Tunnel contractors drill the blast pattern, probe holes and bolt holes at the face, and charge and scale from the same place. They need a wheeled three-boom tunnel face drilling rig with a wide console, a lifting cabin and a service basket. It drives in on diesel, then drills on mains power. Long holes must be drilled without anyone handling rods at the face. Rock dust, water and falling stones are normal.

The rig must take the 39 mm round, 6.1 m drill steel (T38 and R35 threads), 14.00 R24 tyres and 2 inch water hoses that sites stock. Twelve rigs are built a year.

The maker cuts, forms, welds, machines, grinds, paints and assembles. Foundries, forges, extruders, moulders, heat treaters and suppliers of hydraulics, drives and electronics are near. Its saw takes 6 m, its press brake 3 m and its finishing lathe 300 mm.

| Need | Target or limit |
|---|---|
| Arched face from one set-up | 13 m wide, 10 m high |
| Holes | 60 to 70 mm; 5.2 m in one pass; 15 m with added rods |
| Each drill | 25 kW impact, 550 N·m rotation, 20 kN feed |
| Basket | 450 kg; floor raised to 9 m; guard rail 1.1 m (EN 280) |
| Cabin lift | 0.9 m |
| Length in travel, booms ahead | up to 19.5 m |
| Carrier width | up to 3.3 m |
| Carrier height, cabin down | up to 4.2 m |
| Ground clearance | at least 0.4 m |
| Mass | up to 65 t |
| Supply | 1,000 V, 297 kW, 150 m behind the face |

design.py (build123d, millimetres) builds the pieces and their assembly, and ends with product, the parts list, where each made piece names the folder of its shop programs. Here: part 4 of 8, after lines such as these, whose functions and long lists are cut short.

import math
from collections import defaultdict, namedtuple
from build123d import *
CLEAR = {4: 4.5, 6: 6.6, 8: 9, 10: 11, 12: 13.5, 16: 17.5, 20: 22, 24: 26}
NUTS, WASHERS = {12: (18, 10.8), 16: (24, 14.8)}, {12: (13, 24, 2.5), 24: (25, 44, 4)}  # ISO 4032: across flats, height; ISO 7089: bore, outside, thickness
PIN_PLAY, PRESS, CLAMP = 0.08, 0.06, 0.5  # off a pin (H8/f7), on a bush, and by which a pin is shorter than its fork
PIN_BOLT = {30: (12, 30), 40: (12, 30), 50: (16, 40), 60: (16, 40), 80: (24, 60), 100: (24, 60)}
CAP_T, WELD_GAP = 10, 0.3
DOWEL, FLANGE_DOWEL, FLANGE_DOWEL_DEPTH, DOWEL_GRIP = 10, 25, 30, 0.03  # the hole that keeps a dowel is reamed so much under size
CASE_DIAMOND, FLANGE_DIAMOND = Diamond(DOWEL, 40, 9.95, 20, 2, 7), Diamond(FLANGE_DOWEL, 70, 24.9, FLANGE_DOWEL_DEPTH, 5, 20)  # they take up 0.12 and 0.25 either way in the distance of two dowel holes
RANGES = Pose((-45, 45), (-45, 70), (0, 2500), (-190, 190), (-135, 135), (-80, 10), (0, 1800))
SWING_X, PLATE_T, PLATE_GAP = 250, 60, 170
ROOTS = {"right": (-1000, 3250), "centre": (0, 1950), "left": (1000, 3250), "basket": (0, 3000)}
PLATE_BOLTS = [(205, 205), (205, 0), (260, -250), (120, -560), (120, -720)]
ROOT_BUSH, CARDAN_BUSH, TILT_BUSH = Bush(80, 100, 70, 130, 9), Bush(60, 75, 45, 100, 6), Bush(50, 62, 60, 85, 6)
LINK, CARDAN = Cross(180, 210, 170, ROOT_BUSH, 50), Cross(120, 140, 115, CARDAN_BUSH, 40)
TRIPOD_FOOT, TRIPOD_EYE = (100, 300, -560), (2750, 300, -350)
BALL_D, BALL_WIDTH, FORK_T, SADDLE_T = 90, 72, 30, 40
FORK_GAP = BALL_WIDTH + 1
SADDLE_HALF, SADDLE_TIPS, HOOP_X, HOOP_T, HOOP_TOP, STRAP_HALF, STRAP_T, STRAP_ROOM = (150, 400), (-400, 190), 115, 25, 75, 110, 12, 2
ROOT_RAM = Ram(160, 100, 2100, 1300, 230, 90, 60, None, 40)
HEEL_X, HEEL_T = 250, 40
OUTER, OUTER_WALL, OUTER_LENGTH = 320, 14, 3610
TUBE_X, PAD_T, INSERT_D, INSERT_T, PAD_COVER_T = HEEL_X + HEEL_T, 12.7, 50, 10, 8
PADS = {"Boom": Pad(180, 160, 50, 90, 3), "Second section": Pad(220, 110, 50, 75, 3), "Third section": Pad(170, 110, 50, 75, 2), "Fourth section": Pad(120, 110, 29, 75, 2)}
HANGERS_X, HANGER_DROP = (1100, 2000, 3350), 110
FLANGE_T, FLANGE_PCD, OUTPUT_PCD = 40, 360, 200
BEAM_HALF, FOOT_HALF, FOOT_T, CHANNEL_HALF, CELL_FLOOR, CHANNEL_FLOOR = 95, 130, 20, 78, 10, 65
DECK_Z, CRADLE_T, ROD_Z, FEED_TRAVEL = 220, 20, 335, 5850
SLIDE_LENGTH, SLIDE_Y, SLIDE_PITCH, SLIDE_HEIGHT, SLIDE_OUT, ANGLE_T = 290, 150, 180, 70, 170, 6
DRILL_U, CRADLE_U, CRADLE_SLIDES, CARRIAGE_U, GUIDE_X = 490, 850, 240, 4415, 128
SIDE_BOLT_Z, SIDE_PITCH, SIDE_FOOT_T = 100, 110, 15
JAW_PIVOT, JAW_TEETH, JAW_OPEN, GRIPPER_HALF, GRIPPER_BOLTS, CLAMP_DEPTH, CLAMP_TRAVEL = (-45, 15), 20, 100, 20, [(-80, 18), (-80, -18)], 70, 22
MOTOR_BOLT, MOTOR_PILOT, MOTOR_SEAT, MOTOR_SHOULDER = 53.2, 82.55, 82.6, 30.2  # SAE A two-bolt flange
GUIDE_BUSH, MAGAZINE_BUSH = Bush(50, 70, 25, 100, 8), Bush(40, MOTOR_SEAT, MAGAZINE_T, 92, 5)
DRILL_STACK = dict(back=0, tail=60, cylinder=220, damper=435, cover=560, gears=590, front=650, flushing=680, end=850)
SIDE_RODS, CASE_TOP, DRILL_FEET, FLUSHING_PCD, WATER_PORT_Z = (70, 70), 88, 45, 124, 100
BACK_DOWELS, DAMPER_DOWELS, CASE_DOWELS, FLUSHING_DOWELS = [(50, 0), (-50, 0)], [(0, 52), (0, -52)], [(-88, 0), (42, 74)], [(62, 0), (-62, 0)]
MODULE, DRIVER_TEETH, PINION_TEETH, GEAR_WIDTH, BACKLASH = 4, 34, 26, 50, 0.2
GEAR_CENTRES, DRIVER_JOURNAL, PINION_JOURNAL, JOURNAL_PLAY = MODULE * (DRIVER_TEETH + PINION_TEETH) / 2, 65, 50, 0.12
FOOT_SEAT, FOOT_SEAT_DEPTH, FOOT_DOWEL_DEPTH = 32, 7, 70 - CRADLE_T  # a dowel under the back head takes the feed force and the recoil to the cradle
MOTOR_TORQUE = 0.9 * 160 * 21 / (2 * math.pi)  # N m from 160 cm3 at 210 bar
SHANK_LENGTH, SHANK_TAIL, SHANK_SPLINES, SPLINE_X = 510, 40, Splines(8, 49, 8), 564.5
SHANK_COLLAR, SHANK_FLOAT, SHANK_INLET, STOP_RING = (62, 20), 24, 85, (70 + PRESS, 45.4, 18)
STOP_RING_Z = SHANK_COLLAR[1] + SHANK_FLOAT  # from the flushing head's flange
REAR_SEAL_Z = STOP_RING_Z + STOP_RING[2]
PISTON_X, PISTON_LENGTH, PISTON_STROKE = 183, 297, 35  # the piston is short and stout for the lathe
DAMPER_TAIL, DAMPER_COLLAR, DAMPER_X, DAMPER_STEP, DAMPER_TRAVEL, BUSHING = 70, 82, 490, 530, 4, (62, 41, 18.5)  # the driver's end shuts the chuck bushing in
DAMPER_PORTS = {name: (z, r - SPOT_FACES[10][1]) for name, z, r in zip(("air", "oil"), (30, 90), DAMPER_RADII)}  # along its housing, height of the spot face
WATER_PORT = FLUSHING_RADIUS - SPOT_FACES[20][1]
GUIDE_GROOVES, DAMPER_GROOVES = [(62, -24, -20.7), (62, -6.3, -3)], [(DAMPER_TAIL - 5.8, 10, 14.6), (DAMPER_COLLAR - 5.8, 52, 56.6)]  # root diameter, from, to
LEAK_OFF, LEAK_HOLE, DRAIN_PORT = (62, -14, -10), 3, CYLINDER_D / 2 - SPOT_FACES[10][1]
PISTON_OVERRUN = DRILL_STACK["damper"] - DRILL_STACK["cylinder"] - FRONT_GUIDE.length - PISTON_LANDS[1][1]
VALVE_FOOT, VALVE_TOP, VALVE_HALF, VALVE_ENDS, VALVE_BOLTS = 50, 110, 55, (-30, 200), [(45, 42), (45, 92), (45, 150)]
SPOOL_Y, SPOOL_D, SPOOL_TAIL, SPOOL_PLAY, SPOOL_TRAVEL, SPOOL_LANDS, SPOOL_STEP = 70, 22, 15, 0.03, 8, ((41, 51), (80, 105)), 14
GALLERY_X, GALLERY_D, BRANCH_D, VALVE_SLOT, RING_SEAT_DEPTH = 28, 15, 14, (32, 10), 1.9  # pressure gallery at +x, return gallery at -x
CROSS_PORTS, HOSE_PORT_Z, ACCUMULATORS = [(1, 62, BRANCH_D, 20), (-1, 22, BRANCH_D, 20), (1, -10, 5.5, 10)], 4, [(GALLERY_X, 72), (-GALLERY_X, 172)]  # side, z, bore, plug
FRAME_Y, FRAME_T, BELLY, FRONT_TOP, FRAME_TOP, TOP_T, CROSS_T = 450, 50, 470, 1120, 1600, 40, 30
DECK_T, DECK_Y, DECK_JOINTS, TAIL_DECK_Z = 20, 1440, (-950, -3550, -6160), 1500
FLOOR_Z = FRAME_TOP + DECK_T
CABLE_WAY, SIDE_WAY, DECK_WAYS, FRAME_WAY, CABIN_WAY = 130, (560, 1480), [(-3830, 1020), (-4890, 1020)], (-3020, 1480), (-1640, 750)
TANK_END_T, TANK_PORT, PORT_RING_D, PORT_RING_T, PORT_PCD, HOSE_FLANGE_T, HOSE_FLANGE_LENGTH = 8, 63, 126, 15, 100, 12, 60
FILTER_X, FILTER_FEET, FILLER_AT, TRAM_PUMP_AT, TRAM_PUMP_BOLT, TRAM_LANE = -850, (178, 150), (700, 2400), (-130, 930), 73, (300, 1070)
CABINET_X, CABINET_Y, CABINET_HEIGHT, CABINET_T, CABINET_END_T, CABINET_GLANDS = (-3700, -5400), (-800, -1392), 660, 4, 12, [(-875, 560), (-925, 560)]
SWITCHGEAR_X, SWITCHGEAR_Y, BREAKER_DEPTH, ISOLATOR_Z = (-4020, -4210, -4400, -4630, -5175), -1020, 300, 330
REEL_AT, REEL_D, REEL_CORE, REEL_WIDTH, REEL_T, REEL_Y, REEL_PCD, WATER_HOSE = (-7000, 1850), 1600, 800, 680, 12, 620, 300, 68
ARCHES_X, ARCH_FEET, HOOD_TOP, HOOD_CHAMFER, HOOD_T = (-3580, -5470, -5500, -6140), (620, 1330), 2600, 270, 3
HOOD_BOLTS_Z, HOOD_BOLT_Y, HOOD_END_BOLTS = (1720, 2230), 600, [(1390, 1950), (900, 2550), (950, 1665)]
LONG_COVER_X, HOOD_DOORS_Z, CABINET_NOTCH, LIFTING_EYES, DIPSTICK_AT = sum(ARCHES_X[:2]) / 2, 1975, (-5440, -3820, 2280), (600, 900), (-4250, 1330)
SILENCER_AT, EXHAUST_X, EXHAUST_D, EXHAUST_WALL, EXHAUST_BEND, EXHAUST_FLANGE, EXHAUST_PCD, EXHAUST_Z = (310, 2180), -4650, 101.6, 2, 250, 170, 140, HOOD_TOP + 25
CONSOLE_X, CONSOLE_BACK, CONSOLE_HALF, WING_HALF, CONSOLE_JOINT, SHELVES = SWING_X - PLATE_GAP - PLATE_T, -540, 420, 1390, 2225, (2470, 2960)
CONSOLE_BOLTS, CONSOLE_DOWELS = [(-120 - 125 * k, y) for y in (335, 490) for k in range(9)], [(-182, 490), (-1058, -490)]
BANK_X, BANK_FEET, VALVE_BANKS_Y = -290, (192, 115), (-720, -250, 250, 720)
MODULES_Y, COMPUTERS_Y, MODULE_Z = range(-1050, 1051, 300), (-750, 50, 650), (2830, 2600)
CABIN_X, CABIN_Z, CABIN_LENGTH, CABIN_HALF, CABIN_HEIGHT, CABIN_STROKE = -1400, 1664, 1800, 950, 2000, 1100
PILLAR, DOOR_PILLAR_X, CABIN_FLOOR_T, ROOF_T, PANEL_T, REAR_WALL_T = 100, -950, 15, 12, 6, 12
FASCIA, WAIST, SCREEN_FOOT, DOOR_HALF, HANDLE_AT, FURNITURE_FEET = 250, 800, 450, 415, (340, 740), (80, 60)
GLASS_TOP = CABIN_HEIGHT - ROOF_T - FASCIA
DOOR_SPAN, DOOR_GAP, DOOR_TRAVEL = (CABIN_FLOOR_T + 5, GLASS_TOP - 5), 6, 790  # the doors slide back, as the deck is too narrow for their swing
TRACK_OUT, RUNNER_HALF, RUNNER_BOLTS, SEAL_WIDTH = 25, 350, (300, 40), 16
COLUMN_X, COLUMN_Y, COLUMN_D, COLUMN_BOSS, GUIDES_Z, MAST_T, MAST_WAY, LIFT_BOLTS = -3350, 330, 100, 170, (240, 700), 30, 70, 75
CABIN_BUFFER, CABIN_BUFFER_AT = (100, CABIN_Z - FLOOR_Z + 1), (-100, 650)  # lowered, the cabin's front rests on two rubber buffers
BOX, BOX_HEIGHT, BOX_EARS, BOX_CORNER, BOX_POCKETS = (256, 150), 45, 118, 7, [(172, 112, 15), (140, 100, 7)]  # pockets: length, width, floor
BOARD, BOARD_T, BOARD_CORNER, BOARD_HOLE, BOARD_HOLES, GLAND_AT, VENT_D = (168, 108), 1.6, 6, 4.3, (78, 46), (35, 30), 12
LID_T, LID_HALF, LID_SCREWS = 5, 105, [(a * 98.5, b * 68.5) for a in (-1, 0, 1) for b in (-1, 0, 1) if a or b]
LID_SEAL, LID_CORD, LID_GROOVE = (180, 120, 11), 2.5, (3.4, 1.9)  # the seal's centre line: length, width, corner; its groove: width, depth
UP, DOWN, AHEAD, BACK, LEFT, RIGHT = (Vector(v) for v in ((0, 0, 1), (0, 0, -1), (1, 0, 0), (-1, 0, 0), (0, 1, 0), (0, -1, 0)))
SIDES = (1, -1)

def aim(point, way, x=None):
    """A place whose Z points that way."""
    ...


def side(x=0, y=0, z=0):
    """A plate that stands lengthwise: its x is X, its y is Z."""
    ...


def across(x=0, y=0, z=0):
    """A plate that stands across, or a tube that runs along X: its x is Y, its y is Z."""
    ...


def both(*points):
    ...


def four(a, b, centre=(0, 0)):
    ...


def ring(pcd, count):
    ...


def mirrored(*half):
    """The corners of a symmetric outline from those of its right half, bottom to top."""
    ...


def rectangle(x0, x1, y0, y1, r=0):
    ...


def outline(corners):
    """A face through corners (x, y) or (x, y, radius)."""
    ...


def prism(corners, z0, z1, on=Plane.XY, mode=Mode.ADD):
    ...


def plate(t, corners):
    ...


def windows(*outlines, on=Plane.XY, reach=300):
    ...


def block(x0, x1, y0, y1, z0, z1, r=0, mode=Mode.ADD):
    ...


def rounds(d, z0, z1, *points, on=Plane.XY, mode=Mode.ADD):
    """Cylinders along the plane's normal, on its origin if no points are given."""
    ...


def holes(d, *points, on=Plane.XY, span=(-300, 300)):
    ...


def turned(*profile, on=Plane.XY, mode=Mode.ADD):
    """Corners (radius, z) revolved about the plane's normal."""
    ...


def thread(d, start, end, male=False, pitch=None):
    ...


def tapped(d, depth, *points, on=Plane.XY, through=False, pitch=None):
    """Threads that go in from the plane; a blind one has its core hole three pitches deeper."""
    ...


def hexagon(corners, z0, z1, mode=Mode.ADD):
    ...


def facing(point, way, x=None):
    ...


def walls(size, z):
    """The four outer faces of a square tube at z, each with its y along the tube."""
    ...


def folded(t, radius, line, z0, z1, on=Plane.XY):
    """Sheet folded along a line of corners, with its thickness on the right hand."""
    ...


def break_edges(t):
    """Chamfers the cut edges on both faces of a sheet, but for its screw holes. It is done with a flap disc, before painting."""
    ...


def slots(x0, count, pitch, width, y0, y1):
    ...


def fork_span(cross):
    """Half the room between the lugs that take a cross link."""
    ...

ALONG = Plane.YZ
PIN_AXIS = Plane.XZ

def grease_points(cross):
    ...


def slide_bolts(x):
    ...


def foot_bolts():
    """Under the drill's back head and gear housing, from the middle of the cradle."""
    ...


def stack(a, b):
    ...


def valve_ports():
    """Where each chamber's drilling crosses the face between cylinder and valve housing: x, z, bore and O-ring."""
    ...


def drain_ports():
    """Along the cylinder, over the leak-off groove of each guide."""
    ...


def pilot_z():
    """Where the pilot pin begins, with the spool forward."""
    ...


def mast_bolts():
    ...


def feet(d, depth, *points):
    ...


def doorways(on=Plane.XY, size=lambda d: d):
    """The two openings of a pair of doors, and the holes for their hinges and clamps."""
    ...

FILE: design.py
def make_switchgear(length, depth, height, handle=False):
    with BuildPart() as part:
        block(-length / 2, length / 2, -depth / 2, depth / 2, 0, height - 60, 10)
        block(-length / 2 + 15, length / 2 - 15, -60, 60, height - 60, height - 20, 5)
        rounds(24, height - 20, height, *((k * length / 4, 0) for k in (-1, 0, 1)))
        feet(12, 23, (0, 100), (0, -100))
        if handle:
            holes(12.2, (0, ISOLATOR_Z - CABINET_T), on=PIN_AXIS, span=(depth / 2 - 25, depth))
    return part.part


def make_reel_drive():
    end = REEL_Y - FRAME_Y - 50
    with BuildPart() as part:
        turned((0, -140), (95, -140), (95, 0), (210, 0), (210, 45), (180, 55), (180, end), (80, end), (80, end - 40), (100, end - 40), (100, 20), (0, 20))
        feet(20, 32, *ring(FLANGE_PCD, 6))
    return part.part


def make_reel_hub():
    face = REEL_Y - FRAME_Y
    with BuildPart() as part:
        turned((0, 20.2), (99.9, 20.2), (99.9, face - 90.2), (79.9, face - 90.2), (79.9, face - 49), (180, face - 49), (180, face), (100, face), (100, face + 30), (0, face + 30))
        tapped(20, 49, *ring(REEL_PCD, 6), on=Plane.XY.offset(face), through=True)
    return part.part


def make_reel_flange(inner, dressed=True):
    spoke = lambda r, a: (r * math.cos(math.radians(a)), r * math.sin(math.radians(a)), 25)
    with BuildPart() as part:
        rounds(REEL_D, -REEL_T / 2, REEL_T / 2)
        windows(*([spoke(450, a + 4), spoke(730, a + 2.5), spoke(730, a + 27.5), spoke(450, a + 26)] for a in range(0, 360, 30)))
        holes(200.5 if inner else REEL_CORE - 120)
        if inner:
            holes(CLEAR[20], *ring(REEL_PCD, 6))
        if dressed:
            break_edges(REEL_T)
    return part.part


def make_coil(d, outside):
    turns = REEL_WIDTH // d
    pitch, r, z = REEL_WIDTH / turns, outside / 2, -REEL_WIDTH / 2
    ribs = [p for k in range(turns) for p in ((r - d / 3, z + k * pitch), (r, z + (k + 0.3) * pitch), (r, z + (k + 0.7) * pitch))]
    with BuildPart() as part:
        turned((REEL_CORE / 2, z), *ribs, (r - d / 3, -z), (REEL_CORE / 2, -z))
    return part.part


# ---------------------------------------------------------------- Hood

def hood_line(inset=0):
    """The inside of the covers, up the left side and over the top."""
    y, top = DECK_Y - HOOD_T - inset, HOOD_TOP - HOOD_T - inset
    chamfer = HOOD_CHAMFER - 0.6 * inset
    return [(y, FLOOR_Z + inset), (y, top - chamfer), (y - chamfer, top)]


def hood_bolts():
    """Where the covers are bolted into the edge of an arch, and which way the bolts face."""
    (y, _), _, (_, top) = hood_line()
    return [*(((y, z), (1, 0)) for z in HOOD_BOLTS_Z), ((HOOD_BOLT_Y, top), (0, 1))]


def make_hood_arch():
    with BuildPart() as part:
        plate(DECK_T, mirrored(hood_line()[0], *((*p, 10) for p in hood_line()[1:])))
        windows(mirrored(*((*p, 40) for p in hood_line(90))))
        for (y, z), (a, b) in hood_bolts():
            for s in SIDES:
                tapped(10, 19, on=facing((s * y, z, 0), (s * a, b, 0)))
        tapped(12, 22, *both(*((y, 0) for y in ARCH_FEET)), on=facing((0, FLOOR_Z, 0), RIGHT, AHEAD))
        holes(10, *both(*HOOD_END_BOLTS))
    return part.part


def make_hood_end(filler):
    with BuildPart() as part:
        plate(HOOD_T, mirrored(*((*p, 10) for p in hood_line(2))))
        holes(CLEAR[10], *both(*HOOD_END_BOLTS))
        windows(*slots(-480, 13, 80, 36, 1850, 2400))
        if filler:
            holes(80, FILLER_AT)
            holes(CLEAR[8], *[(FILLER_AT[0] + y, FILLER_AT[1] + z) for y, z in ring(PORT_PCD, 4)])
    return part.part


def hood_cover(span):
    """A cover between two arches; gives the plane of its side wall."""
    line = hood_line()
    folded(HOOD_T, 4, [(line[0][0], FLOOR_Z + 5), *line[1:], (1, line[2][1])], -span / 2 - 14, span / 2 + 14)
    for (y, z), (a, b) in hood_bolts():
        holes(CLEAR[10], *both((span / 2, 0)), on=facing((y, z, 0), (a, b, 0), UP), span=(-5, 10))
    return facing((line[0][0], 0, 0), BACK, UP)


def make_short_hood_cover(dressed=True):
    span = ARCHES_X[2] - ARCHES_X[3]
    count = int(span / 80) - 3
    with BuildPart() as part:
        windows(*slots(-40 * (count - 1), count, 80, 24, 1850, 2150), on=hood_cover(span), reach=10)
        if dressed:
            break_edges(HOOD_T)
    return part.part

def make_long_hood_cover(dressed=True):
    """The left one, with the service doors and the hole for the exhaust."""
    with BuildPart() as part:
        wall = hood_cover(ARCHES_X[0] - ARCHES_X[1])
        doorways(Plane(wall.location * Pos(0, HOOD_DOORS_Z)), CLEAR.get)
        holes(EXHAUST_FLANGE + 20, (SILENCER_AT[0], EXHAUST_X - LONG_COVER_X), on=PIN_AXIS, span=(-HOOD_TOP - 10, 10 - HOOD_TOP))
        if dressed:
            break_edges(HOOD_T)
    return part.part


def make_cabinet_hood_cover(dressed=True):
    """The right one; its side is cut away before the cabinet's doors."""
    rear, front, top = CABINET_NOTCH
    with BuildPart() as part:
        windows(rectangle(LONG_COVER_X - front, LONG_COVER_X - rear, FRAME_TOP - 40, top, 30), on=hood_cover(ARCHES_X[0] - ARCHES_X[1]), reach=10)
        if dressed:
            break_edges(HOOD_T)
    return part.part


# ---------------------------------------------------------------- Console

CONSOLE_FOOT = FRONT_TOP + 2 * TOP_T


def root_bolts(*names):
    return [(ROOTS[n][0] + y, ROOTS[n][1] + z) for n in names for y, z in both(*PLATE_BOLTS)]


def make_console_base():
    with BuildPart() as part:
        plate(TOP_T, rectangle(-1170, CONSOLE_X, -560, 560, 20))
        holes(CLEAR[24], *[(x, s * y) for x, y in CONSOLE_BOLTS for s in SIDES])
        holes(FLANGE_DOWEL - DOWEL_GRIP, *CONSOLE_DOWELS)
        holes(12, *four(*FILTER_FEET, (FILTER_X, 0)))
    return part.part


def make_console_column():
    with BuildPart() as part:
        plate(PLATE_T, rectangle(-CONSOLE_HALF, CONSOLE_HALF, CONSOLE_FOOT, CONSOLE_JOINT))
        holes(24, *root_bolts("centre"))
    return part.part


def make_console_wing():
    """The ears carry the side booms, the middle the basket boom."""
    (y, z), basket = ROOTS["left"], ROOTS["basket"][1]
    with BuildPart() as part:
        plate(PLATE_T, mirrored((CONSOLE_HALF, CONSOLE_JOINT), (620, SHELVES[0] - 20, 60), (y + 410, SHELVES[0] - 20, 40), (y + 410, z - 250, 100), (y + 260, z - 60), (y + 260, z + 260, 55), (y - 260, z + 260, 55),
                                (y - 260, z - 60), (y - 390, basket + 10, 40), (330, basket + 10, 40), (260, basket + 260, 55)))
        holes(24, *root_bolts("right", "left", "basket"))
    return part.part


def make_console_web():
    face = CONSOLE_X - PLATE_T
    with BuildPart() as part:
        plate(TOP_T, [(face, CONSOLE_FOOT), (face, SHELVES[1]), (CONSOLE_BACK, SHELVES[1]), (CONSOLE_BACK, SHELVES[0] - 30), (-1150, 1500, 100), (-1150, CONSOLE_FOOT)])
        holes(320, (-450, 1750))
        holes(220, (-290, 2730))
    return part.part


def make_upper_shelf():
    with BuildPart() as part:
        plate(CROSS_T, rectangle(CONSOLE_BACK, CONSOLE_X - PLATE_T, -WING_HALF, WING_HALF))
        holes(12, *[p for y in VALVE_BANKS_Y for p in four(*BANK_FEET, (BANK_X, y))])
    return part.part


def make_wing_end():
    with BuildPart() as part:
        plate(CROSS_T, rectangle(CONSOLE_BACK, CONSOLE_X - PLATE_T, SHELVES[0] + CROSS_T, SHELVES[1]))
        holes(220, (-290, 2730))
    return part.part


def module_bolts():
    return [(y + s * BOX_EARS, MODULE_Z[0]) for y in MODULES_Y for s in SIDES] + [(y + s * BOX_EARS, MODULE_Z[1]) for y in COMPUTERS_Y for s in SIDES]


def make_console_back():
    with BuildPart() as part:
        plate(CROSS_T, rectangle(-WING_HALF, WING_HALF, SHELVES[0], SHELVES[1] + CROSS_T))
        holes(8, *module_bolts())
    return part.part


def make_ear_rib():
    face, foot = CONSOLE_X - PLATE_T, SHELVES[1] + CROSS_T
    with BuildPart() as part:
        plate(CROSS_T, [(face, foot), (face, ROOTS["left"][1] + 230), (face - 60, ROOTS["left"][1] + 230, 20), (CONSOLE_BACK + 20, foot + 40, 20), (CONSOLE_BACK + 20, foot)])
    return part.part


def make_valve_bank():
    with BuildPart() as part:
        block(-215, 215, -140, 140, 0, 20, 15)
        block(-170, 170, -90, 90, 20, 160, 5)
        rounds(36, -150, 150, *((x, 95) for x in range(-140, 141, 40)), on=PIN_AXIS)
        block(-80, 80, -80, 80, 160, 190, 5)
        rounds(26, 160, 190, *four(140, 45), *four(105, 45))
        holes(CLEAR[12], *four(*BANK_FEET))
    return part.part


def make_boom_computer():
    with BuildPart() as part:
        block(-BOX[0] / 2, BOX[0] / 2, -BOX[1] / 2, BOX[1] / 2, 0, BOX_HEIGHT, 10)
        block(-90, 90, -60, 60, BOX_HEIGHT, BOX_HEIGHT + 15, 8)
        holes(CLEAR[8], *both((BOX_EARS, 0)))
    return part.part


def seal_line(out=0):
    length, width, corner = LID_SEAL
    return rectangle(-length / 2 - out, length / 2 + out, -width / 2 - out, width / 2 + out, corner + out)


def make_module_housing():
    """A groove round its mouth takes the lid's seal; the glands are in its upper wall, and the vent in its lower one."""
    half, depth = LID_GROOVE[0] / 2, LID_GROOVE[1]
    with BuildPart() as part:
        block(-BOX[0] / 2, BOX[0] / 2, -BOX[1] / 2, BOX[1] / 2, 0, BOX_HEIGHT)
        for width, height, floor in BOX_POCKETS:
            block(-width / 2, width / 2, -height / 2, height / 2, floor, BOX_HEIGHT, BOX_CORNER, mode=Mode.SUBTRACT)
        extrude(Pos(0, 0, BOX_HEIGHT) * (outline(seal_line(half)) - outline(seal_line(-half))), depth, dir=DOWN, mode=Mode.SUBTRACT)
        tapped(4, 8, *four(*BOARD_HOLES), on=Plane.XY.offset(BOX_POCKETS[0][2]))
        tapped(4, 13, *LID_SCREWS, on=Plane.XY.offset(BOX_HEIGHT))
        holes(CLEAR[8], *both((BOX_EARS, 0)))
        holes(20, *both(GLAND_AT), on=PIN_AXIS, span=(-BOX[1], 0))
        holes(VENT_D, GLAND_AT, on=PIN_AXIS, span=(0, BOX[1]))
    return part.part


def make_module_lid():
    with BuildPart() as part:
        block(-LID_HALF, LID_HALF, -BOX[1] / 2, BOX[1] / 2, 0, LID_T, 4)
        holes(CLEAR[4], *LID_SCREWS)
    return part.part


def make_lid_seal():
    line = outline(seal_line()).outer_wire()
    with BuildPart() as part:
        sweep(Face(Wire.make_circle(LID_CORD / 2, Plane(line @ 0, z_dir=line % 0))), line)
    return part.part


def make_vent():
    with BuildPart() as part:
        rounds(VENT_D, -10, 0)
        hexagon(VENT_D + 7, 0, 7)
        thread(VENT_D, (0, 0, 0), (0, 0, -10), male=True, pitch=1.5)
    return part.part


def make_board():
    with BuildPart() as part:
        block(-BOARD[0] / 2, BOARD[0] / 2, -BOARD[1] / 2, BOARD[1] / 2, 0, BOARD_T, BOARD_CORNER)
        holes(BOARD_HOLE, *four(*BOARD_HOLES))
    return part.part


def make_gland():
    with BuildPart() as part:
        turned((6.1, -10), (10, -10), (10, 0), (13, 0), (13, 18), (9, 24), (6.1, 24))
        thread(20, (0, 0, 0), (0, 0, -10), male=True, pitch=1.5)
    return part.part


# ---------------------------------------------------------------- Cabin

def cabin_furniture():
    """Piece and place of what stands on the cabin floor."""
    return [("Operator seat", -1050, 0), ("Steering column", -330, 0), ("Operator panel", -250, 450), ("Operator panel", -250, -450)]


def make_cabin_floor():
    with BuildPart() as part:
        plate(CABIN_FLOOR_T, rectangle(-CABIN_LENGTH - REAR_WALL_T, 0, -CABIN_HALF, CABIN_HALF, 3))
        holes(CLEAR[12], *[p for _, x, y in cabin_furniture() for p in four(*FURNITURE_FEET, (x, y))])
        holes(60, *[(CABIN_WAY[0] - CABIN_X, s * CABIN_WAY[1]) for s in SIDES])
        holes(12, *[(CABIN_BUFFER_AT[0], s * CABIN_BUFFER_AT[1]) for s in SIDES])
    return part.part


def make_cabin_buffer():
    d, height = CABIN_BUFFER
    with BuildPart() as part:
        turned((0, -CABIN_FLOOR_T), (6, -CABIN_FLOOR_T), (6, 0), (d / 2, 0), (d / 2, height, 8), (0, height))
        thread(12, (0, 0, 0), (0, 0, -CABIN_FLOOR_T), male=True)
    return part.part


def make_fascia(lamps):
    with BuildPart() as part:
        plate(PANEL_T, rectangle(-CABIN_HALF, CABIN_HALF, -FASCIA / 2, FASCIA / 2))
        holes(10, *both(*lamps))
    return part.part


def make_cabin_roof(dressed=True):
    with BuildPart() as part:
        block(-CABIN_LENGTH / 2 - 70, CABIN_LENGTH / 2 + 70, -CABIN_HALF - 10, CABIN_HALF + 10, -ROOF_T / 2, ROOF_T / 2, 30)
        if dressed:
            break_edges(ROOF_T)
    return part.part


def make_cabin_door(dressed=True):
    with BuildPart() as part:
        plate(PANEL_T, rectangle(-DOOR_HALF, DOOR_HALF, *DOOR_SPAN, 20))
        windows(rectangle(80 - DOOR_HALF, DOOR_HALF - 80, WAIST + 40, GLASS_TOP - 80, 50), rectangle(80 - DOOR_HALF, DOOR_HALF - 80, 130, WAIST - 160, 50))
        holes(10, HANDLE_AT)
        holes(6, *both(*((RUNNER_BOLTS[0], z + s * (RUNNER_BOLTS[1] - TRACK_OUT)) for z, s in zip(DOOR_SPAN, SIDES))))
        if dressed:
            break_edges(PANEL_T)
    return part.part


def make_door_track():
    """A lipped channel with closed ends, which lies on z = 0."""
    half = RUNNER_HALF + DOOR_TRAVEL / 2
    with BuildPart() as part:
        block(-half - 10, half + 10, -20, 20, 0, 20)
        block(-half, half, -16, 16, 3, 16, mode=Mode.SUBTRACT)
        block(-half, half, -9, 9, 16, 20, mode=Mode.SUBTRACT)
    return part.part


def make_door_runner():
    """Its flange reaches over the door, toward +y."""
    door = DOOR_GAP + PANEL_T
    with BuildPart() as part:
        prism([(-15.8, 3.2), (15.8, 3.2), (15.8, 15.8), (8.8, 15.8), (8.8, 20.5), (24, 20.5), (24, door), (55, door), (55, door + 14), (-8.8, door + 14), (-8.8, 15.8), (-15.8, 15.8)], -RUNNER_HALF, RUNNER_HALF, ALONG)
        holes(CLEAR[6], *both(RUNNER_BOLTS))
    return part.part


def make_handle():
    with BuildPart() as part:
        turned((0, -6), (5, -6), (5, 0), (22, 0), (22, 8), (10, 12), (10, 45), (0, 45))
        block(-130, 12, -11, 11, 33, 48, 10)
        thread(10, (0, 0, 0), (0, 0, -6), male=True)
    return part.part


def make_seat():
    with BuildPart() as part:
        block(-150, 150, -130, 130, 0, 395, 25)
        prism([(-250, 380, 20), (260, 390, 40), (260, 500, 50), (-150, 480, 30), (-220, 1020, 40), (-330, 1020, 40)], -250, 250, PIN_AXIS)
        prism([(-310, 1000), (-240, 1000), (-225, 1230, 35), (-325, 1230, 35)], -125, 125, PIN_AXIS)
        feet(12, 22, *four(*FURNITURE_FEET))
    return part.part


def make_steering_column():
    with BuildPart() as part:
        block(-120, 120, -100, 100, 0, 420, 25)
        rounds(70, 420, 800)
        turned((0, 790), (150, 815), (150, 805), (180, 805, 8), (180, 835, 8), (0, 835))
        feet(12, 22, *four(*FURNITURE_FEET))
    return part.part


def make_operator_panel():
    with BuildPart() as part:
        block(-120, 120, -100, 100, 0, 720, 25)
        prism([(-230, 720, 15), (150, 720, 15), (150, 860, 15), (-230, 790, 15)], -180, 180, PIN_AXIS)
        prism([(80, 820), (130, 820), (190, 1150, 10), (145, 1160, 10)], -170, 170, PIN_AXIS)
        rounds(40, 780, 930, (-120, 120), (-120, -120))
        rounds(45, 780, 860, (-20, 0))
        feet(12, 22, *four(*FURNITURE_FEET))
    return part.part


def make_guide_plate():
    """A cross member from pillar to pillar: the pair takes the cabin's overhang to its side walls"""
    wall, end = CABIN_X - CABIN_LENGTH - REAR_WALL_T - COLUMN_X, CABIN_HALF - PANEL_T
    with BuildPart() as part:
        plate(MAST_T, [(wall, -end), (wall, end), (wall - 80, end, 30), (-125, COLUMN_Y + 110, 80), (-125, -COLUMN_Y - 110, 80), (wall - 80, -end, 30)])
        holes(COLUMN_BOSS + WELD_GAP, (0, COLUMN_Y), (0, -COLUMN_Y))
        holes(125)
        holes(16, *four(LIFT_BOLTS, LIFT_BOLTS))
    return part.part


def make_mast_plate():
    with BuildPart() as part:
        plate(MAST_T, rectangle(COLUMN_X - 170, COLUMN_X + 130, -560, 560, 20))
        holes(CLEAR[20], (COLUMN_X, 0), *mast_bolts())
        holes(CLEAR[24], (COLUMN_X, COLUMN_Y), (COLUMN_X, -COLUMN_Y))
        holes(50, (COLUMN_X + MAST_WAY, 0))
    return part.part


def make_lift_barrel():
    flange, top = GUIDES_Z[0] - MAST_T / 2, 260 + CABIN_STROKE
    with BuildPart() as part:
        block(-100, 100, -100, 100, flange - 25, flange, 20)
        turned((0, 130), (60, 130), (60, top + 20), (50, top + 30), (0, top + 30))
        turned((0, 120), (35.1, 120), (35.1, 200), (50, 200), (50, top), (0, top), mode=Mode.SUBTRACT)
        holes(CLEAR[16], *four(LIFT_BOLTS, LIFT_BOLTS))
    return part.part


def make_lift_rod():
    foot, top = FLOOR_Z + MAST_T - CABIN_Z, 260 + CABIN_STROKE
    with BuildPart() as part:
        turned((0, foot), (35, foot), (35, top - 60), (49.9, top - 60), (49.9, top), (0, top))
        tapped(20, 32, on=facing((0, 0, foot), DOWN))
    return part.part


# ---------------------------------------------------------------- Putting it together

PLACES, BODIES = defaultdict(list), defaultdict(list, frame=[])
JOINS, JOINTS, LOOPS, COUPLES, STOPS, DRIVES, TOOLS, CABLES, ORDER, WHEELS = ([] for _ in range(10))
HERE = Location()
Boom = namedtuple("Boom", "mount boom barrels inner roll tilt holder beam carriage cradle arms")


class Bench:
    """A frame on one of the rig's bodies, and the list of steps by which pieces are put there."""

    def __init__(self, body, frame, steps):
        self.body, self.frame, self.steps = body, frame, steps

    def at(self, place, body=None):
        return Bench(body or self.body, self.frame * place, self.steps)

    def within(self, other):
        """The same frame, worked on as part of another bench's steps."""
        return Bench(self.body, self.frame, other.steps)

    def aside(self):
        return Bench(self.body, self.frame, [])

    def point(self, *p):
        return (self.frame * Pos(*p)).position

    def way(self, v):
        return self.point(v) - self.frame.position

    def place(self, piece, at=HERE):
        PLACES[piece].append(self.frame * at)
        BODIES[self.body].append(name := f"{piece}-{len(PLACES[piece])}")
        return name

    def step(self, names, way=UP, travel=400, **more):
        way = {"path": [list(self.way(v)) for v in way]} if isinstance(way, list) else {"from": list(self.way(way)), "travel": travel}
        self.steps.append({"put": list(names), **(way if self.steps and "in_place" not in more else {}), **more})

    def put(self, piece, *places, way=UP, travel=400, **joins):
        """One step; each new copy is joined to all the copies named under weld, press, glue, snap or clamp."""
        names = [self.place(piece, at) for at in places or [HERE]]
        self.step(names, way, travel)
        for kind, others in joins.items():
            JOINS.extend([name, other, kind] for name in names for other in ([others] if isinstance(others, str) else others))
        return names if len(names) > 1 else names[0]

    def fit(self, group, name, way=UP, travel=400):
        """Brings in what was built aside."""
        self.steps.append({"group": name, "steps": group.steps})
        first = len(self.steps) == 1
        self.step(["@" + name], way, travel)
        if first:
            self.steps[-1] = {"put": ["@" + name]}

    def bolts(self, d, length, points, way, kind="Bolt", then=(), reach=400, last=None):
        """Bolts whose heads bear at the points and face that way; in a tight place each comes in from the nearest of the ways then."""
        piece, middle = f"{kind} M{d}x{length}", sum(map(Vector, points), Vector()) / len(points)
        if not then:
            self.put(piece, *(aim(p, way) for p in points), way=way, travel=length + 5)
        for out in then:
            some = [p for p in points if max(then, key=(Vector(p) - middle).dot) is out]
            self.put(piece, *(aim(p, way) for p in some), way=[way * (length + 2), out * reach, *([last * 400] if last else [])])

    def washered(self, d, length, points, way, then=()):
        """Bolts on hardened washers; in a tight place they come in by the moves then."""
        for piece, lift in ((f"Washer M{d}", 0), (f"Bolt M{d}x{length}", WASHERS[d][2])):
            self.put(piece, *(aim(Vector(p) + way * lift, way) for p in points), way=[way * (length + 5), *then] if then else way, travel=length + 5)

    def cap(self, d, point, way, then=()):
        self.put(f"Cap for {d}", aim(point, way), way=[way * 20, then[0] * 400] if then else way, travel=20)
        self.bolts(*PIN_BOLT[d], [Vector(point) + way * CAP_T], way, then=then)

    def pin(self, piece, d, span, centre, way, headed=True, then=()):
        """A pin through a fork; it comes from that way, and a cap closes each end that has no head."""
        name = self.put(piece, aim(Vector(centre) + way * (span / 2 - (0 if headed else CLAMP / 2)), way), way=way, travel=span + 5)
        for end in (-way,) if headed else (-way, way):
            self.cap(d, Vector(centre) + end * (span / 2), end, then)
        return name

    def joint(self, name, kind, axis, limits=None, now=0, at=HERE, **more):
        """The bench on the body that moves about or along the axis; it stands at now of its limits."""
        here = self.at(at)
        JOINTS.append({"name": name, "type": kind, "on": self.body, "moves": name, "at": list(here.frame.position), "axis": list(here.way(axis)),
                       **({"range": [round(v - now, 3) for v in limits]} if limits else {}), **more})
        return here.at(Pos(axis * now) if kind == "slide" else Location((0, 0, 0), tuple(axis), now), name)

    def lead(self, point, way):
        """A place that a cable passes, and its way there."""
        return [self.body, list(self.point(point)), list(self.way(Vector(way).normalized()))]

    def local(self, point):
        return (self.frame.inverse() * Pos(point)).position


def drive(joint, by, rated, speed, peak=None, brake=True):
    DRIVES.append({"joint": joint.body, "by": list(by), "rated": round(rated), "peak": round(peak or rated * 250 / 210), "speed": speed, "brake": brake})


def cable(d, finish, *through):
    CABLES.append({"d": d, "finish": finish, "through": list(through)})


def stops(joint, between, other=None):
    low, high = next(j["range"] for j in JOINTS if j["name"] == joint.body)
    STOPS.extend({"joint": joint.body, "at": at, "between": list(pair)} for at, pair in ((low, between), (high, other or between)))


def push(bore, rod=0):
    """A cylinder's force in newtons at 210 bar."""
    return 21 * math.pi / 4 * (bore ** 2 - rod ** 2)


def swinging_ram(base, name, piece, ram, foot, eye, moved, roll=0, ball=False):
    """A cylinder that swings in the XZ plane of its base, from its foot to an eye on the moved body."""
    run = base.local(eye) - Vector(foot)
    barrel = base.joint(f"{name} barrel", "hinge", RIGHT, now=math.degrees(math.atan2(run.Z, run.X)), at=Pos(foot))
    rod = barrel.joint(f"{name} rod", "slide", AHEAD, (ram.closed, ram.closed + ram.stroke), run.length)
    LOOPS.append({"between": [rod.body, moved.body], "at": list(eye), "axis": list(base.way(LEFT)), **({"type": "ball"} if ball else {})})
    return barrel, [barrel.place(f"{piece} barrel", Rot(roll, 0, 0)), rod.place(f"{piece} rod")]


def bushed(bench, piece, bush, cross, name, way):
    """A cross link with its four bushes pressed in, and its grease nipples."""
    aside = bench.aside()
    link = aside.put(piece)
    for centre, axis in (((0, 0, 0), UP), ((cross.offset, 0, 0), LEFT)):
        for end in (axis, -axis):
            aside.put(bush, aim(Vector(centre) + end * (cross.length / 2), end), way=end, travel=cross.bush.length + 5, press=link)
    for at, out in grease_points(cross):
        aside.put("Grease nipple", aim(at, out), way=out, travel=15)
    bench.fit(aside, name, way)


def boom_root(rig, name, swing, lift, lift_range):
    """Plate and cross link, on a stand beside the rig; gives the benches of the mount, the link and the boom."""
    mount = rig.at(Pos(SWING_X, *ROOTS[name])).aside()
    welding = mount.aside()
    back = welding.put("Boom plate", across(-PLATE_GAP - PLATE_T / 2))
    welding.put("Swing lug", *(Pos(0, 0, s * (fork_span(LINK) + LINK.lug / 2)) for s in SIDES), way=AHEAD, weld=back)
    x, y, z = TRIPOD_FOOT
    welding.put("Cardan lug", *(Pos(x, s * y, z + t * (fork_span(CARDAN) + CARDAN.lug / 2)) for s in SIDES for t in SIDES), way=AHEAD, weld=back)
    mount.fit(welding, f"{name} boom plate", AHEAD)
    link = mount.joint(f"{name} swing", "hinge", UP, RANGES.swing, swing)
    bushed(link, "Cross link", "Root bush", LINK, f"{name} cross link", AHEAD)
    mount.pin("Root pin", ROOT_BUSH.bore, 2 * (fork_span(LINK) + LINK.lug), (0, 0, 0), UP, headed=False)
    return mount, link, link.joint(f"{name} lift", "hinge", RIGHT, lift_range, lift, Pos(LINK.offset, 0, 0))


def hang(rig, mount, name, way):
    """Brings a finished boom to the console from that way, and bolts its plate on."""
    mount.within(rig).fit(mount, f"{name} boom", [AHEAD * 150, way * 2500])
    for s in SIDES:
        inboard = s * ROOTS[name][0] < 0
        mount.within(rig).bolts(24, 110, [(-PLATE_GAP, s * y, z) for y, z in PLATE_BOLTS], AHEAD, then=[LEFT * s], last=UP if inboard else None)


def outer_tube(boom, piece, hangers, end, strap=False):
    """The welded outer tube with heel, saddle, hose hangers and mouth collar."""
    x, y, z = TRIPOD_EYE
    tube = boom.put(piece, across(TUBE_X))
    heel = boom.put("Heel plate", across(HEEL_X + HEEL_T / 2), way=BACK, weld=tube)
    boom.put("Heel lug", *(side(0, s * (fork_span(LINK) + LINK.lug / 2)) * Rot(0, 0, 180) for s in SIDES), way=BACK, weld=heel)
    saddle = boom.put("Saddle", Pos(x, 0, -(OUTER + SADDLE_T) / 2), way=DOWN, weld=tube)
    if strap:
        boom.put("Boom strap", Pos(x, 0, (OUTER + STRAP_T) / 2), weld=tube)
    boom.put("Saddle rib", *(across(x + s * HOOP_X) for s in SIDES), weld=[tube, saddle])
    boom.put("Saddle lug", *(side(x, s * y + t * (FORK_GAP + FORK_T) / 2, z) * Rot(0, 0, -90) for s in SIDES for t in SIDES), way=DOWN, weld=saddle)
    boom.put("Hose hanger", *(across(h, 0, -OUTER / 2 - HANGER_DROP) * Rot(0, 0, -90) for h in hangers), way=DOWN, weld=tube)
    boom.put("Mouth collar", across(end - 25), way=AHEAD, weld=tube)


def tripod(mount, link, boom, name):
    """Pins the boom to its cross link and adds the two root cylinders."""
    boom.pin("Root pin", ROOT_BUSH.bore, 2 * (fork_span(LINK) + LINK.lug), (0, 0, 0), LEFT * (-1 if name == "right" else 1), headed=False)
    span, rams, barrels = 2 * (fork_span(CARDAN) + CARDAN.lug), [], {}
    for s, hand in zip(SIDES, ("left", "right")):
        foot, eye = Vector(TRIPOD_FOOT[0], s * TRIPOD_FOOT[1], TRIPOD_FOOT[2]), Vector(TRIPOD_EYE[0], s * TRIPOD_EYE[1], TRIPOD_EYE[2])
        run = mount.local(boom.point(eye)) - foot
        cardan = mount.joint(f"{name} {hand} cardan", "hinge", UP, now=math.degrees(math.atan2(run.Y, run.X)), at=Pos(foot))
        bushed(cardan, "Cardan block", "Cardan bush", CARDAN, f"{name} {hand} cardan block", AHEAD)
        mount.pin("Cardan pin", CARDAN_BUSH.bore, span, foot, UP)
        barrel, ram = swinging_ram(cardan, f"{name} {hand} root", "Root", ROOT_RAM, (CARDAN.offset, 0, 0), boom.point(eye), boom, roll=90 - 90 * s, ball=True)
        boom.step([*ram, boom.place("Root ball", aim(eye, LEFT))], DOWN, 220)
        barrel.pin("Cardan pin", CARDAN_BUSH.bore, span, (0, 0, 0), LEFT * s, then=[(DOWN + AHEAD).normalized()])
        boom.pin("Ball pin", ROOT_RAM.pin, FORK_GAP + 2 * FORK_T, eye, LEFT * s, then=[DOWN])
        rams.append(ram)
        barrels[s] = barrel
    # One cylinder pushes and the other pulls for the swing, on arms of 0.3 m; both push for the lift, on an arm of 0.5 m.
    drive(link, rams[0], (push(ROOT_RAM.bore) + push(ROOT_RAM.bore, ROOT_RAM.rod)) * 0.3, 8)
    drive(boom, rams[1], 2 * push(ROOT_RAM.bore) * 0.5, 8)
    return barrels


def slide_pad(seat, name, insert, way, shimmed_last=False):
    """A shim, and on it a pad with its inserts; the seat's z points away from the wall."""
    pad, aside = PADS[name], seat.at(Pos(0, 0, PADS[name].shim)).aside()
    if not shimmed_last:
        seat.put(f"{name} shim", way=way)
    aside.put(insert, *(Pos(u, v) for u, v in both((pad.pitch, 0))), way=DOWN, travel=15, press=(piece := aside.put(f"{name} pad")))
    seat.fit(aside, piece.lower(), way)
    if shimmed_last:
        seat.put(f"{name} shim", way=way)


def tail_pads(bench, name, size, x):
    pad = PADS[name]
    for face in walls(size, 0):
        wall = bench.at(across(x + pad.inset) * face.location)
        slide_pad(wall, name, "Tail pad insert", [UP * 30])
        wall.put("Pad screw" if name == "Boom" else "Short pad screw", *(Pos(u, v, pad.shim + INSERT_T) for u, v in both((pad.pitch, 0))), travel=30)


def mouth_walls(bench, name, size, x):
    return [bench.at(across(x - PADS[name].inset) * face.location) for face in walls(size, 0)]


def mouth_pads(bench, name, size, t, x, riding=False):
    """They slide in at the mouth of the tube, or ride in on the tube that they guide."""
    way = [DOWN * 30] if riding else [LEFT * (PADS[name].inset + PADS[name].length / 2 + 5), DOWN * 100]
    for wall in mouth_walls(bench, name, size, x):
        slide_pad(wall.at(Pos(0, 0, -t) * Rot(0, 180, 0)), name, "Mouth pad insert", way, riding)


def pad_covers(bench, name, size, t, x):
    """The mouth pads are bolted through the tube's wall."""
    pad = PADS[name]
    for wall in mouth_walls(bench, name, size, x):
        wall.put("Narrow pad cover" if name == "Fourth section" else "Pad cover", travel=30)
        wall.bolts(12, PAD_COVER_T + t + pad.shim + INSERT_T, [(u, v, PAD_COVER_T) for u, v in both((pad.pitch, 0))], UP)


def dowels(bench, length, x, points, seat, way=AHEAD, d=DOWEL):
    """Pins from x forward, pressed into their seat."""
    bench.put(f"Dowel {d}x{length}", *(across(x, y, z) for y, z in points), way=way, travel=length + 5, press=seat)


def locating_pins(bench, x, points, seat, pin=CASE_DIAMOND, way=AHEAD):
    """A round dowel and a diamond pin opposite it, pressed into the face x, which looks that way; the mating part slides onto them."""
    for piece, (y, z) in zip(("Dowel", "Diamond pin"), points):
        bench.put(f"{piece} {pin.d}x{pin.length}", aim(Vector(x, y, z) - way * (pin.length - pin.reach), way, Vector(0, *points[0])), way=way, travel=pin.length + 5, press=seat)


def spool_valve(flank, name):
    """The valve housing with its spool, plugs and seals, in the cylinder's frame."""
    valve, (rear, front) = flank.aside(), VALVE_ENDS
    housing = valve.put("Valve housing")
    pilot = valve.joint(f"{name} pilot pin", "slide", UP, (-SPOOL_TRAVEL, 0), holds_by="load")
    pin = pilot.put("Pilot pin", Pos(0, SPOOL_Y, pilot_z()), way=DOWN, travel=60)
    back = valve.put("Plug M20", aim((0, SPOOL_Y, rear), DOWN), way=DOWN, travel=20)
    shuttle = valve.joint(f"{name} spool", "slide", UP, (-SPOOL_TRAVEL, 0), holds_by="load", after={pilot.body: -SPOOL_TRAVEL})
    spool = shuttle.put("Valve spool", Pos(0, SPOOL_Y), travel=220)
    stops(pilot, (pin, back), (pin, spool))
    stops(shuttle, (spool, pin), (spool, valve.put("Spool stop", Pos(0, SPOOL_Y), travel=100, press=housing)))
    valve.put("Plug M24", Pos(0, SPOOL_Y, front), travel=20)
    valve.put("Plug M20", *(aim((s * GALLERY_X, SPOOL_Y, rear), DOWN) for s in SIDES), way=DOWN, travel=20)
    valve.put("Fitting M20", *(Pos(s * GALLERY_X, SPOOL_Y, front) for s in SIDES), travel=20)
    for s, z, _, plug in CROSS_PORTS:
        valve.put(f"Plug M{plug}", aim((s * VALVE_HALF, SPOOL_Y, z), AHEAD * s), way=AHEAD * s, travel=20)
    for x, z, _, seal in valve_ports().values():
        valve.put(f"O-ring {seal}", aim((x, VALVE_FOOT + RING_SEAT_DEPTH / 2, z), LEFT), way=RIGHT, travel=20)
    flank.fit(valve, f"{name} spool valve", LEFT, 100)
    flank.bolts(10, 80, [(x, VALVE_TOP, z) for x, z in both(*VALVE_BOLTS)], LEFT)
    flank.put("Elbow M20", *(aim((s * GALLERY_X, VALVE_TOP, HOSE_PORT_Z), LEFT, DOWN) for s in SIDES), way=LEFT, travel=40)
    flank.put("Accumulator", *(aim((x, VALVE_TOP, z), LEFT) for x, z in ACCUMULATORS), way=LEFT, travel=40)

def rock_drill(cradle, name):
    """The drill on its cradle; gives the bench of the drill string."""
    x, drill = DRILL_STACK, cradle.at(Pos(DRILL_U, 0, ROD_Z)).aside()
    middle, flank = lambda a, b: across((x[a] + x[b]) / 2), across(x["cylinder"]) * Rot(0, 0, 90)
    locating_pins(drill, x["tail"], BACK_DOWELS, back := drill.put("Back head", middle("back", "tail")))
    drill.put("Dowel 25x70", Pos(x["tail"] / 2, 0, DECK_Z - ROD_Z), way=DOWN, travel=75, press=back)
    drill.put("Side rod", *(across(700, y, z) for y, z in four(*SIDE_RODS)), way=AHEAD, travel=90)
    drill.put("Side rod nut", *(aim((0, y, z), BACK) for y, z in four(*SIDE_RODS)), way=BACK, travel=30)
    drill.put("Fitting M10", aim((0, 0, 0), BACK), way=BACK, travel=20)
    drill.put("Tail housing", across(x["tail"]), way=AHEAD, travel=660)
    impact = drill.aside()
    cylinder = impact.put("Impact cylinder", flank)
    impact.put("Fitting M10", *(Pos(x["cylinder"] + z, 0, DRAIN_PORT) for z in drain_ports()), travel=20)

    def guide(end, face, way):
        aside = impact.at(aim((x[face], 0, 0), way)).aside()
        bush = aside.put(f"{end} piston guide")
        for _, z0, z1 in GUIDE_GROOVES[::-1]:
            aside.put("O-ring 62", Pos(0, 0, (z0 + z1) / 2), way=DOWN, travel=35)
        seal = aside.put(f"{end} piston seal", Pos(0, 0, 1), travel=20, press=bush)
        impact.fit(aside, f"{name} {end.lower()} guide", way, 90)
        JOINS.append([bush, cylinder, "press"])
        return bush, seal

    rear, _ = guide("Rear", "cylinder", BACK)
    blow = impact.joint(f"{name} percussion", "slide", AHEAD, (-PISTON_STROKE, PISTON_OVERRUN))
    joint, piston = JOINTS[-1], blow.put("Impact piston", across(x["cylinder"]), way=AHEAD, travel=260)
    front, seal = guide("Front", "damper", AHEAD)
    joint["holds_by"] = [seal, piston]
    stops(blow, (piston, rear), (piston, front))
    drill.fit(impact, f"{name} impact cylinder", AHEAD, 560)
    spool_valve(drill.at(flank), name)

    damper = drill.aside()
    housing = damper.put("Damper housing", across(x["damper"]))
    locating_pins(damper, x["cover"], DAMPER_DOWELS, housing)
    damper.put("Fitting M10", *(Pos(x["damper"] + along, 0, r) for along, r in DAMPER_PORTS.values()), travel=20)
    recoil = damper.joint(f"{name} damper", "slide", AHEAD, (-DAMPER_TRAVEL, 0), holds_by="load").aside()
    plunger = recoil.put("Damper piston", across(DAMPER_X))
    for (root, z0, z1), way in zip(DAMPER_GROOVES, (BACK, AHEAD)):
        recoil.put(f"O-ring {root:.0f}", across(DAMPER_X + (z0 + z1) / 2), way=way, travel=25)
    bushing = recoil.put("Chuck bushing", across(SPLINE_X - BUSHING[2] / 2), way=AHEAD, travel=25)
    damper.fit(recoil, f"{name} damper piston", AHEAD, 80)
    drill.fit(damper, f"{name} recoil damper", AHEAD, 290)

    def cover(piece, a, b, face, way):
        aside = drill.aside()
        seat = aside.put(piece, middle(a, b))
        for bush, y in (("Driver bush", 0), ("Pinion bush", GEAR_CENTRES)):
            aside.put(bush, aim((x[face], y, 0), way), way=way, travel=40, press=seat)
        drill.fit(aside, f"{name} {piece.lower()}", AHEAD, 460)
        return seat

    stops(recoil, (plunger, housing), (plunger, gear_cover := cover("Gear cover", "cover", "gears", "gears", AHEAD)))
    rotor = drill.joint(f"{name} rotation motor", "hinge", AHEAD, at=Pos(x["cover"], GEAR_CENTRES, 0))
    mesh = Rot(0, 0, 180 / PINION_TEETH)
    motor = [drill.place("Orbital motor", across(x["cover"], GEAR_CENTRES)), rotor.place("Motor shaft", across() * mesh)]
    drill.step(motor, [BACK * 90, LEFT * 200])
    drill.bolts(12, 35, [(x["cover"] - 14, GEAR_CENTRES, s * MOTOR_BOLT) for s in SIDES], BACK, "Cap screw")
    dowels(drill, 100, x["gears"] - 20, CASE_DOWELS, gear_cover)
    drill.put("Gear housing", middle("gears", "front"), way=AHEAD, travel=130)
    drill.put("Grease nipple", middle("gears", "front") * aim((GEAR_CENTRES, CASE_TOP, 0), LEFT), travel=15)
    string = drill.joint(f"{name} rod rotation", "hinge", AHEAD)
    driver = string.put("Driver gear", middle("gears", "front"), way=AHEAD, travel=150)
    pinion = rotor.put("Pinion", across(stack("cover", "gears") + stack("gears", "front") / 2) * mesh, way=AHEAD, travel=130)
    COUPLES.append({"follows": rotor.body, "drive": string.body, "ratio": -DRIVER_TEETH / PINION_TEETH, "between": [pinion, driver]})
    drive(string, motor, MOTOR_TORQUE * DRIVER_TEETH / PINION_TEETH, 1800, brake=False)
    locating_pins(drill, x["flushing"], FLUSHING_DOWELS, cover("Front cover", "front", "flushing", "front", BACK))
    drill.put("Side rod nut", *(across(x["flushing"], y, z) for y, z in four(*SIDE_RODS)), way=AHEAD, travel=30)
    string = string.joint(f"{name} shank", "slide", AHEAD, (0, SHANK_FLOAT), SHANK_FLOAT, holds_by="load")  # off the rock, it has slid forward to the stop ring
    shank = string.put("Shank adapter", across(PISTON_X + PISTON_LENGTH), way=AHEAD, travel=240)

    flushing = drill.at(across(x["flushing"])).aside()
    head = flushing.put("Flushing head")
    for piece, z in (("Front flushing seal", stack("flushing", "end") - 40), ("Rear flushing seal", REAR_SEAL_Z)):
        flushing.put(piece, Pos(0, 0, z), way=DOWN, travel=z + 20, press=head)
    stops(string, (shank, bushing), (shank, flushing.put("Stop ring", Pos(0, 0, (STOP_RING_Z + REAR_SEAL_Z) / 2), way=DOWN, travel=80, press=head)))
    flushing.put("Fitting M20", aim((0, WATER_PORT, WATER_PORT_Z), LEFT), way=LEFT, travel=20)
    drill.fit(flushing, f"{name} flushing head", AHEAD, 340)
    drill.bolts(12, 50, [(x["flushing"] + 25, y, z) for y, z in ring(FLUSHING_PCD, 4)], AHEAD, "Cap screw")
    string.put("Coupling", across(PISTON_X + PISTON_LENGTH + SHANK_LENGTH), way=AHEAD, travel=100)
    cradle.fit(drill, f"{name} rock drill")
    cradle.washered(12, 35, [(CRADLE_U + a, b, DECK_Z + FOOT_SEAT_DEPTH) for a, b in foot_bolts()], DOWN)
    return string


def slides(bench, places):
    """Plastic slides in their holders, under a plate that runs on the beam."""
    for s in SIDES:
        turn = lambda u, y=0, z=0, out=1: aim((u, y, z), AHEAD * s * out, LEFT * s * out)
        bench.put("Cradle slide", *(turn(u) for u in places), way=LEFT * s, travel=80)
        bench.put("Slide holder", *(turn(u, s * (SLIDE_OUT + ANGLE_T), DECK_Z - SLIDE_HEIGHT - ANGLE_T, -1) for u in places), way=LEFT * s, travel=80)
    bench.bolts(12, 100, [(x, y, DECK_Z - SLIDE_HEIGHT - ANGLE_T) for u in places for x, y in slide_bolts(u)], DOWN)


def rod_guide(bench, u):
    """A bush and its keeper on the front face of a guide plate."""
    bench.put("Rod guide bush", across(u, 0, ROD_Z), way=AHEAD, travel=40)
    bench.put("Guide keeper", across(u + GUIDE_BUSH.collar + 6, 0, ROD_Z), way=AHEAD, travel=40)
    bench.bolts(12, 40, [(u + GUIDE_BUSH.collar + 12, y, z) for y, z in both((90, ROD_Z))], AHEAD)


def open_guide(bench, u):
    """A rubber lip and its keeper on the front face of a guide fork."""
    bench.put("Guide lip", across(u + 6, 0, ROD_Z), way=AHEAD, travel=40)
    bench.put("Lip keeper", across(u + 16, 0, ROD_Z), way=AHEAD, travel=40)
    bench.bolts(12, 40, [(u + 20, y, z) for y, z in both((90, ROD_Z))], AHEAD)


def side_foot(bench, u, s):
    return bench.put("Side foot", side(u, s * (BEAM_HALF + SIDE_FOOT_T / 2), SIDE_BOLT_Z), way=RIGHT * s, travel=60)


def side_bolts(bench, places, s):
    bench.bolts(12, 30, [(u + k * SIDE_PITCH / 2, s * (BEAM_HALF + SIDE_FOOT_T), SIDE_BOLT_Z) for u in places for k in SIDES], LEFT * s)


def gripper(arm, name):
    """A gripper on the front face of an arm; one jaw is driven, and turns the other."""
    x, y = JAW_PIVOT
    jaws = [arm.joint(name, "hinge", UP, (-0.5, JAW_OPEN), at=Pos(x, y, 0)), arm.joint(f"{name} follower", "hinge", DOWN, at=Pos(x, -y, 0))]
    unit = [arm.place("Gripper body"), jaws[0].place("Gripper jaw"), jaws[1].place("Gripper counter jaw", Rot(180, 0, 0))]
    arm.step(unit, UP, 50)
    arm.bolts(10, 50, [(a, b, GRIPPER_HALF) for a, b in GRIPPER_BOLTS], UP)
    COUPLES.append({"follows": jaws[1].body, "drive": jaws[0].body, "ratio": 1, "between": [unit[2], unit[1]]})
    drive(jaws[0], unit[:2], 150, 90)


def rod_clamp(nose, name):
    """It holds the string in the hole while a thread is made or broken."""
    jaws = [nose.joint(f"{name} rod clamp {k}", "slide", BACK * s, (0, CLAMP_TRAVEL), after={f"{name} carriage": 200}) for k, s in enumerate(SIDES, 1)]
    unit = [nose.place("Rod clamp body"), *(jaw.place("Rod clamp jaw", Rot(0, 0, 90 - 90 * s)) for jaw, s in zip(jaws, SIDES))]
    nose.step(unit)
    nose.bolts(12, 100, [(x, y, CLAMP_DEPTH) for x, y in both((90, 0))], UP)
    for jaw, piston in zip(jaws, unit[1:]):
        drive(jaw, (unit[0], piston), push(50), 30)
        stops(jaw, (unit[0], piston))
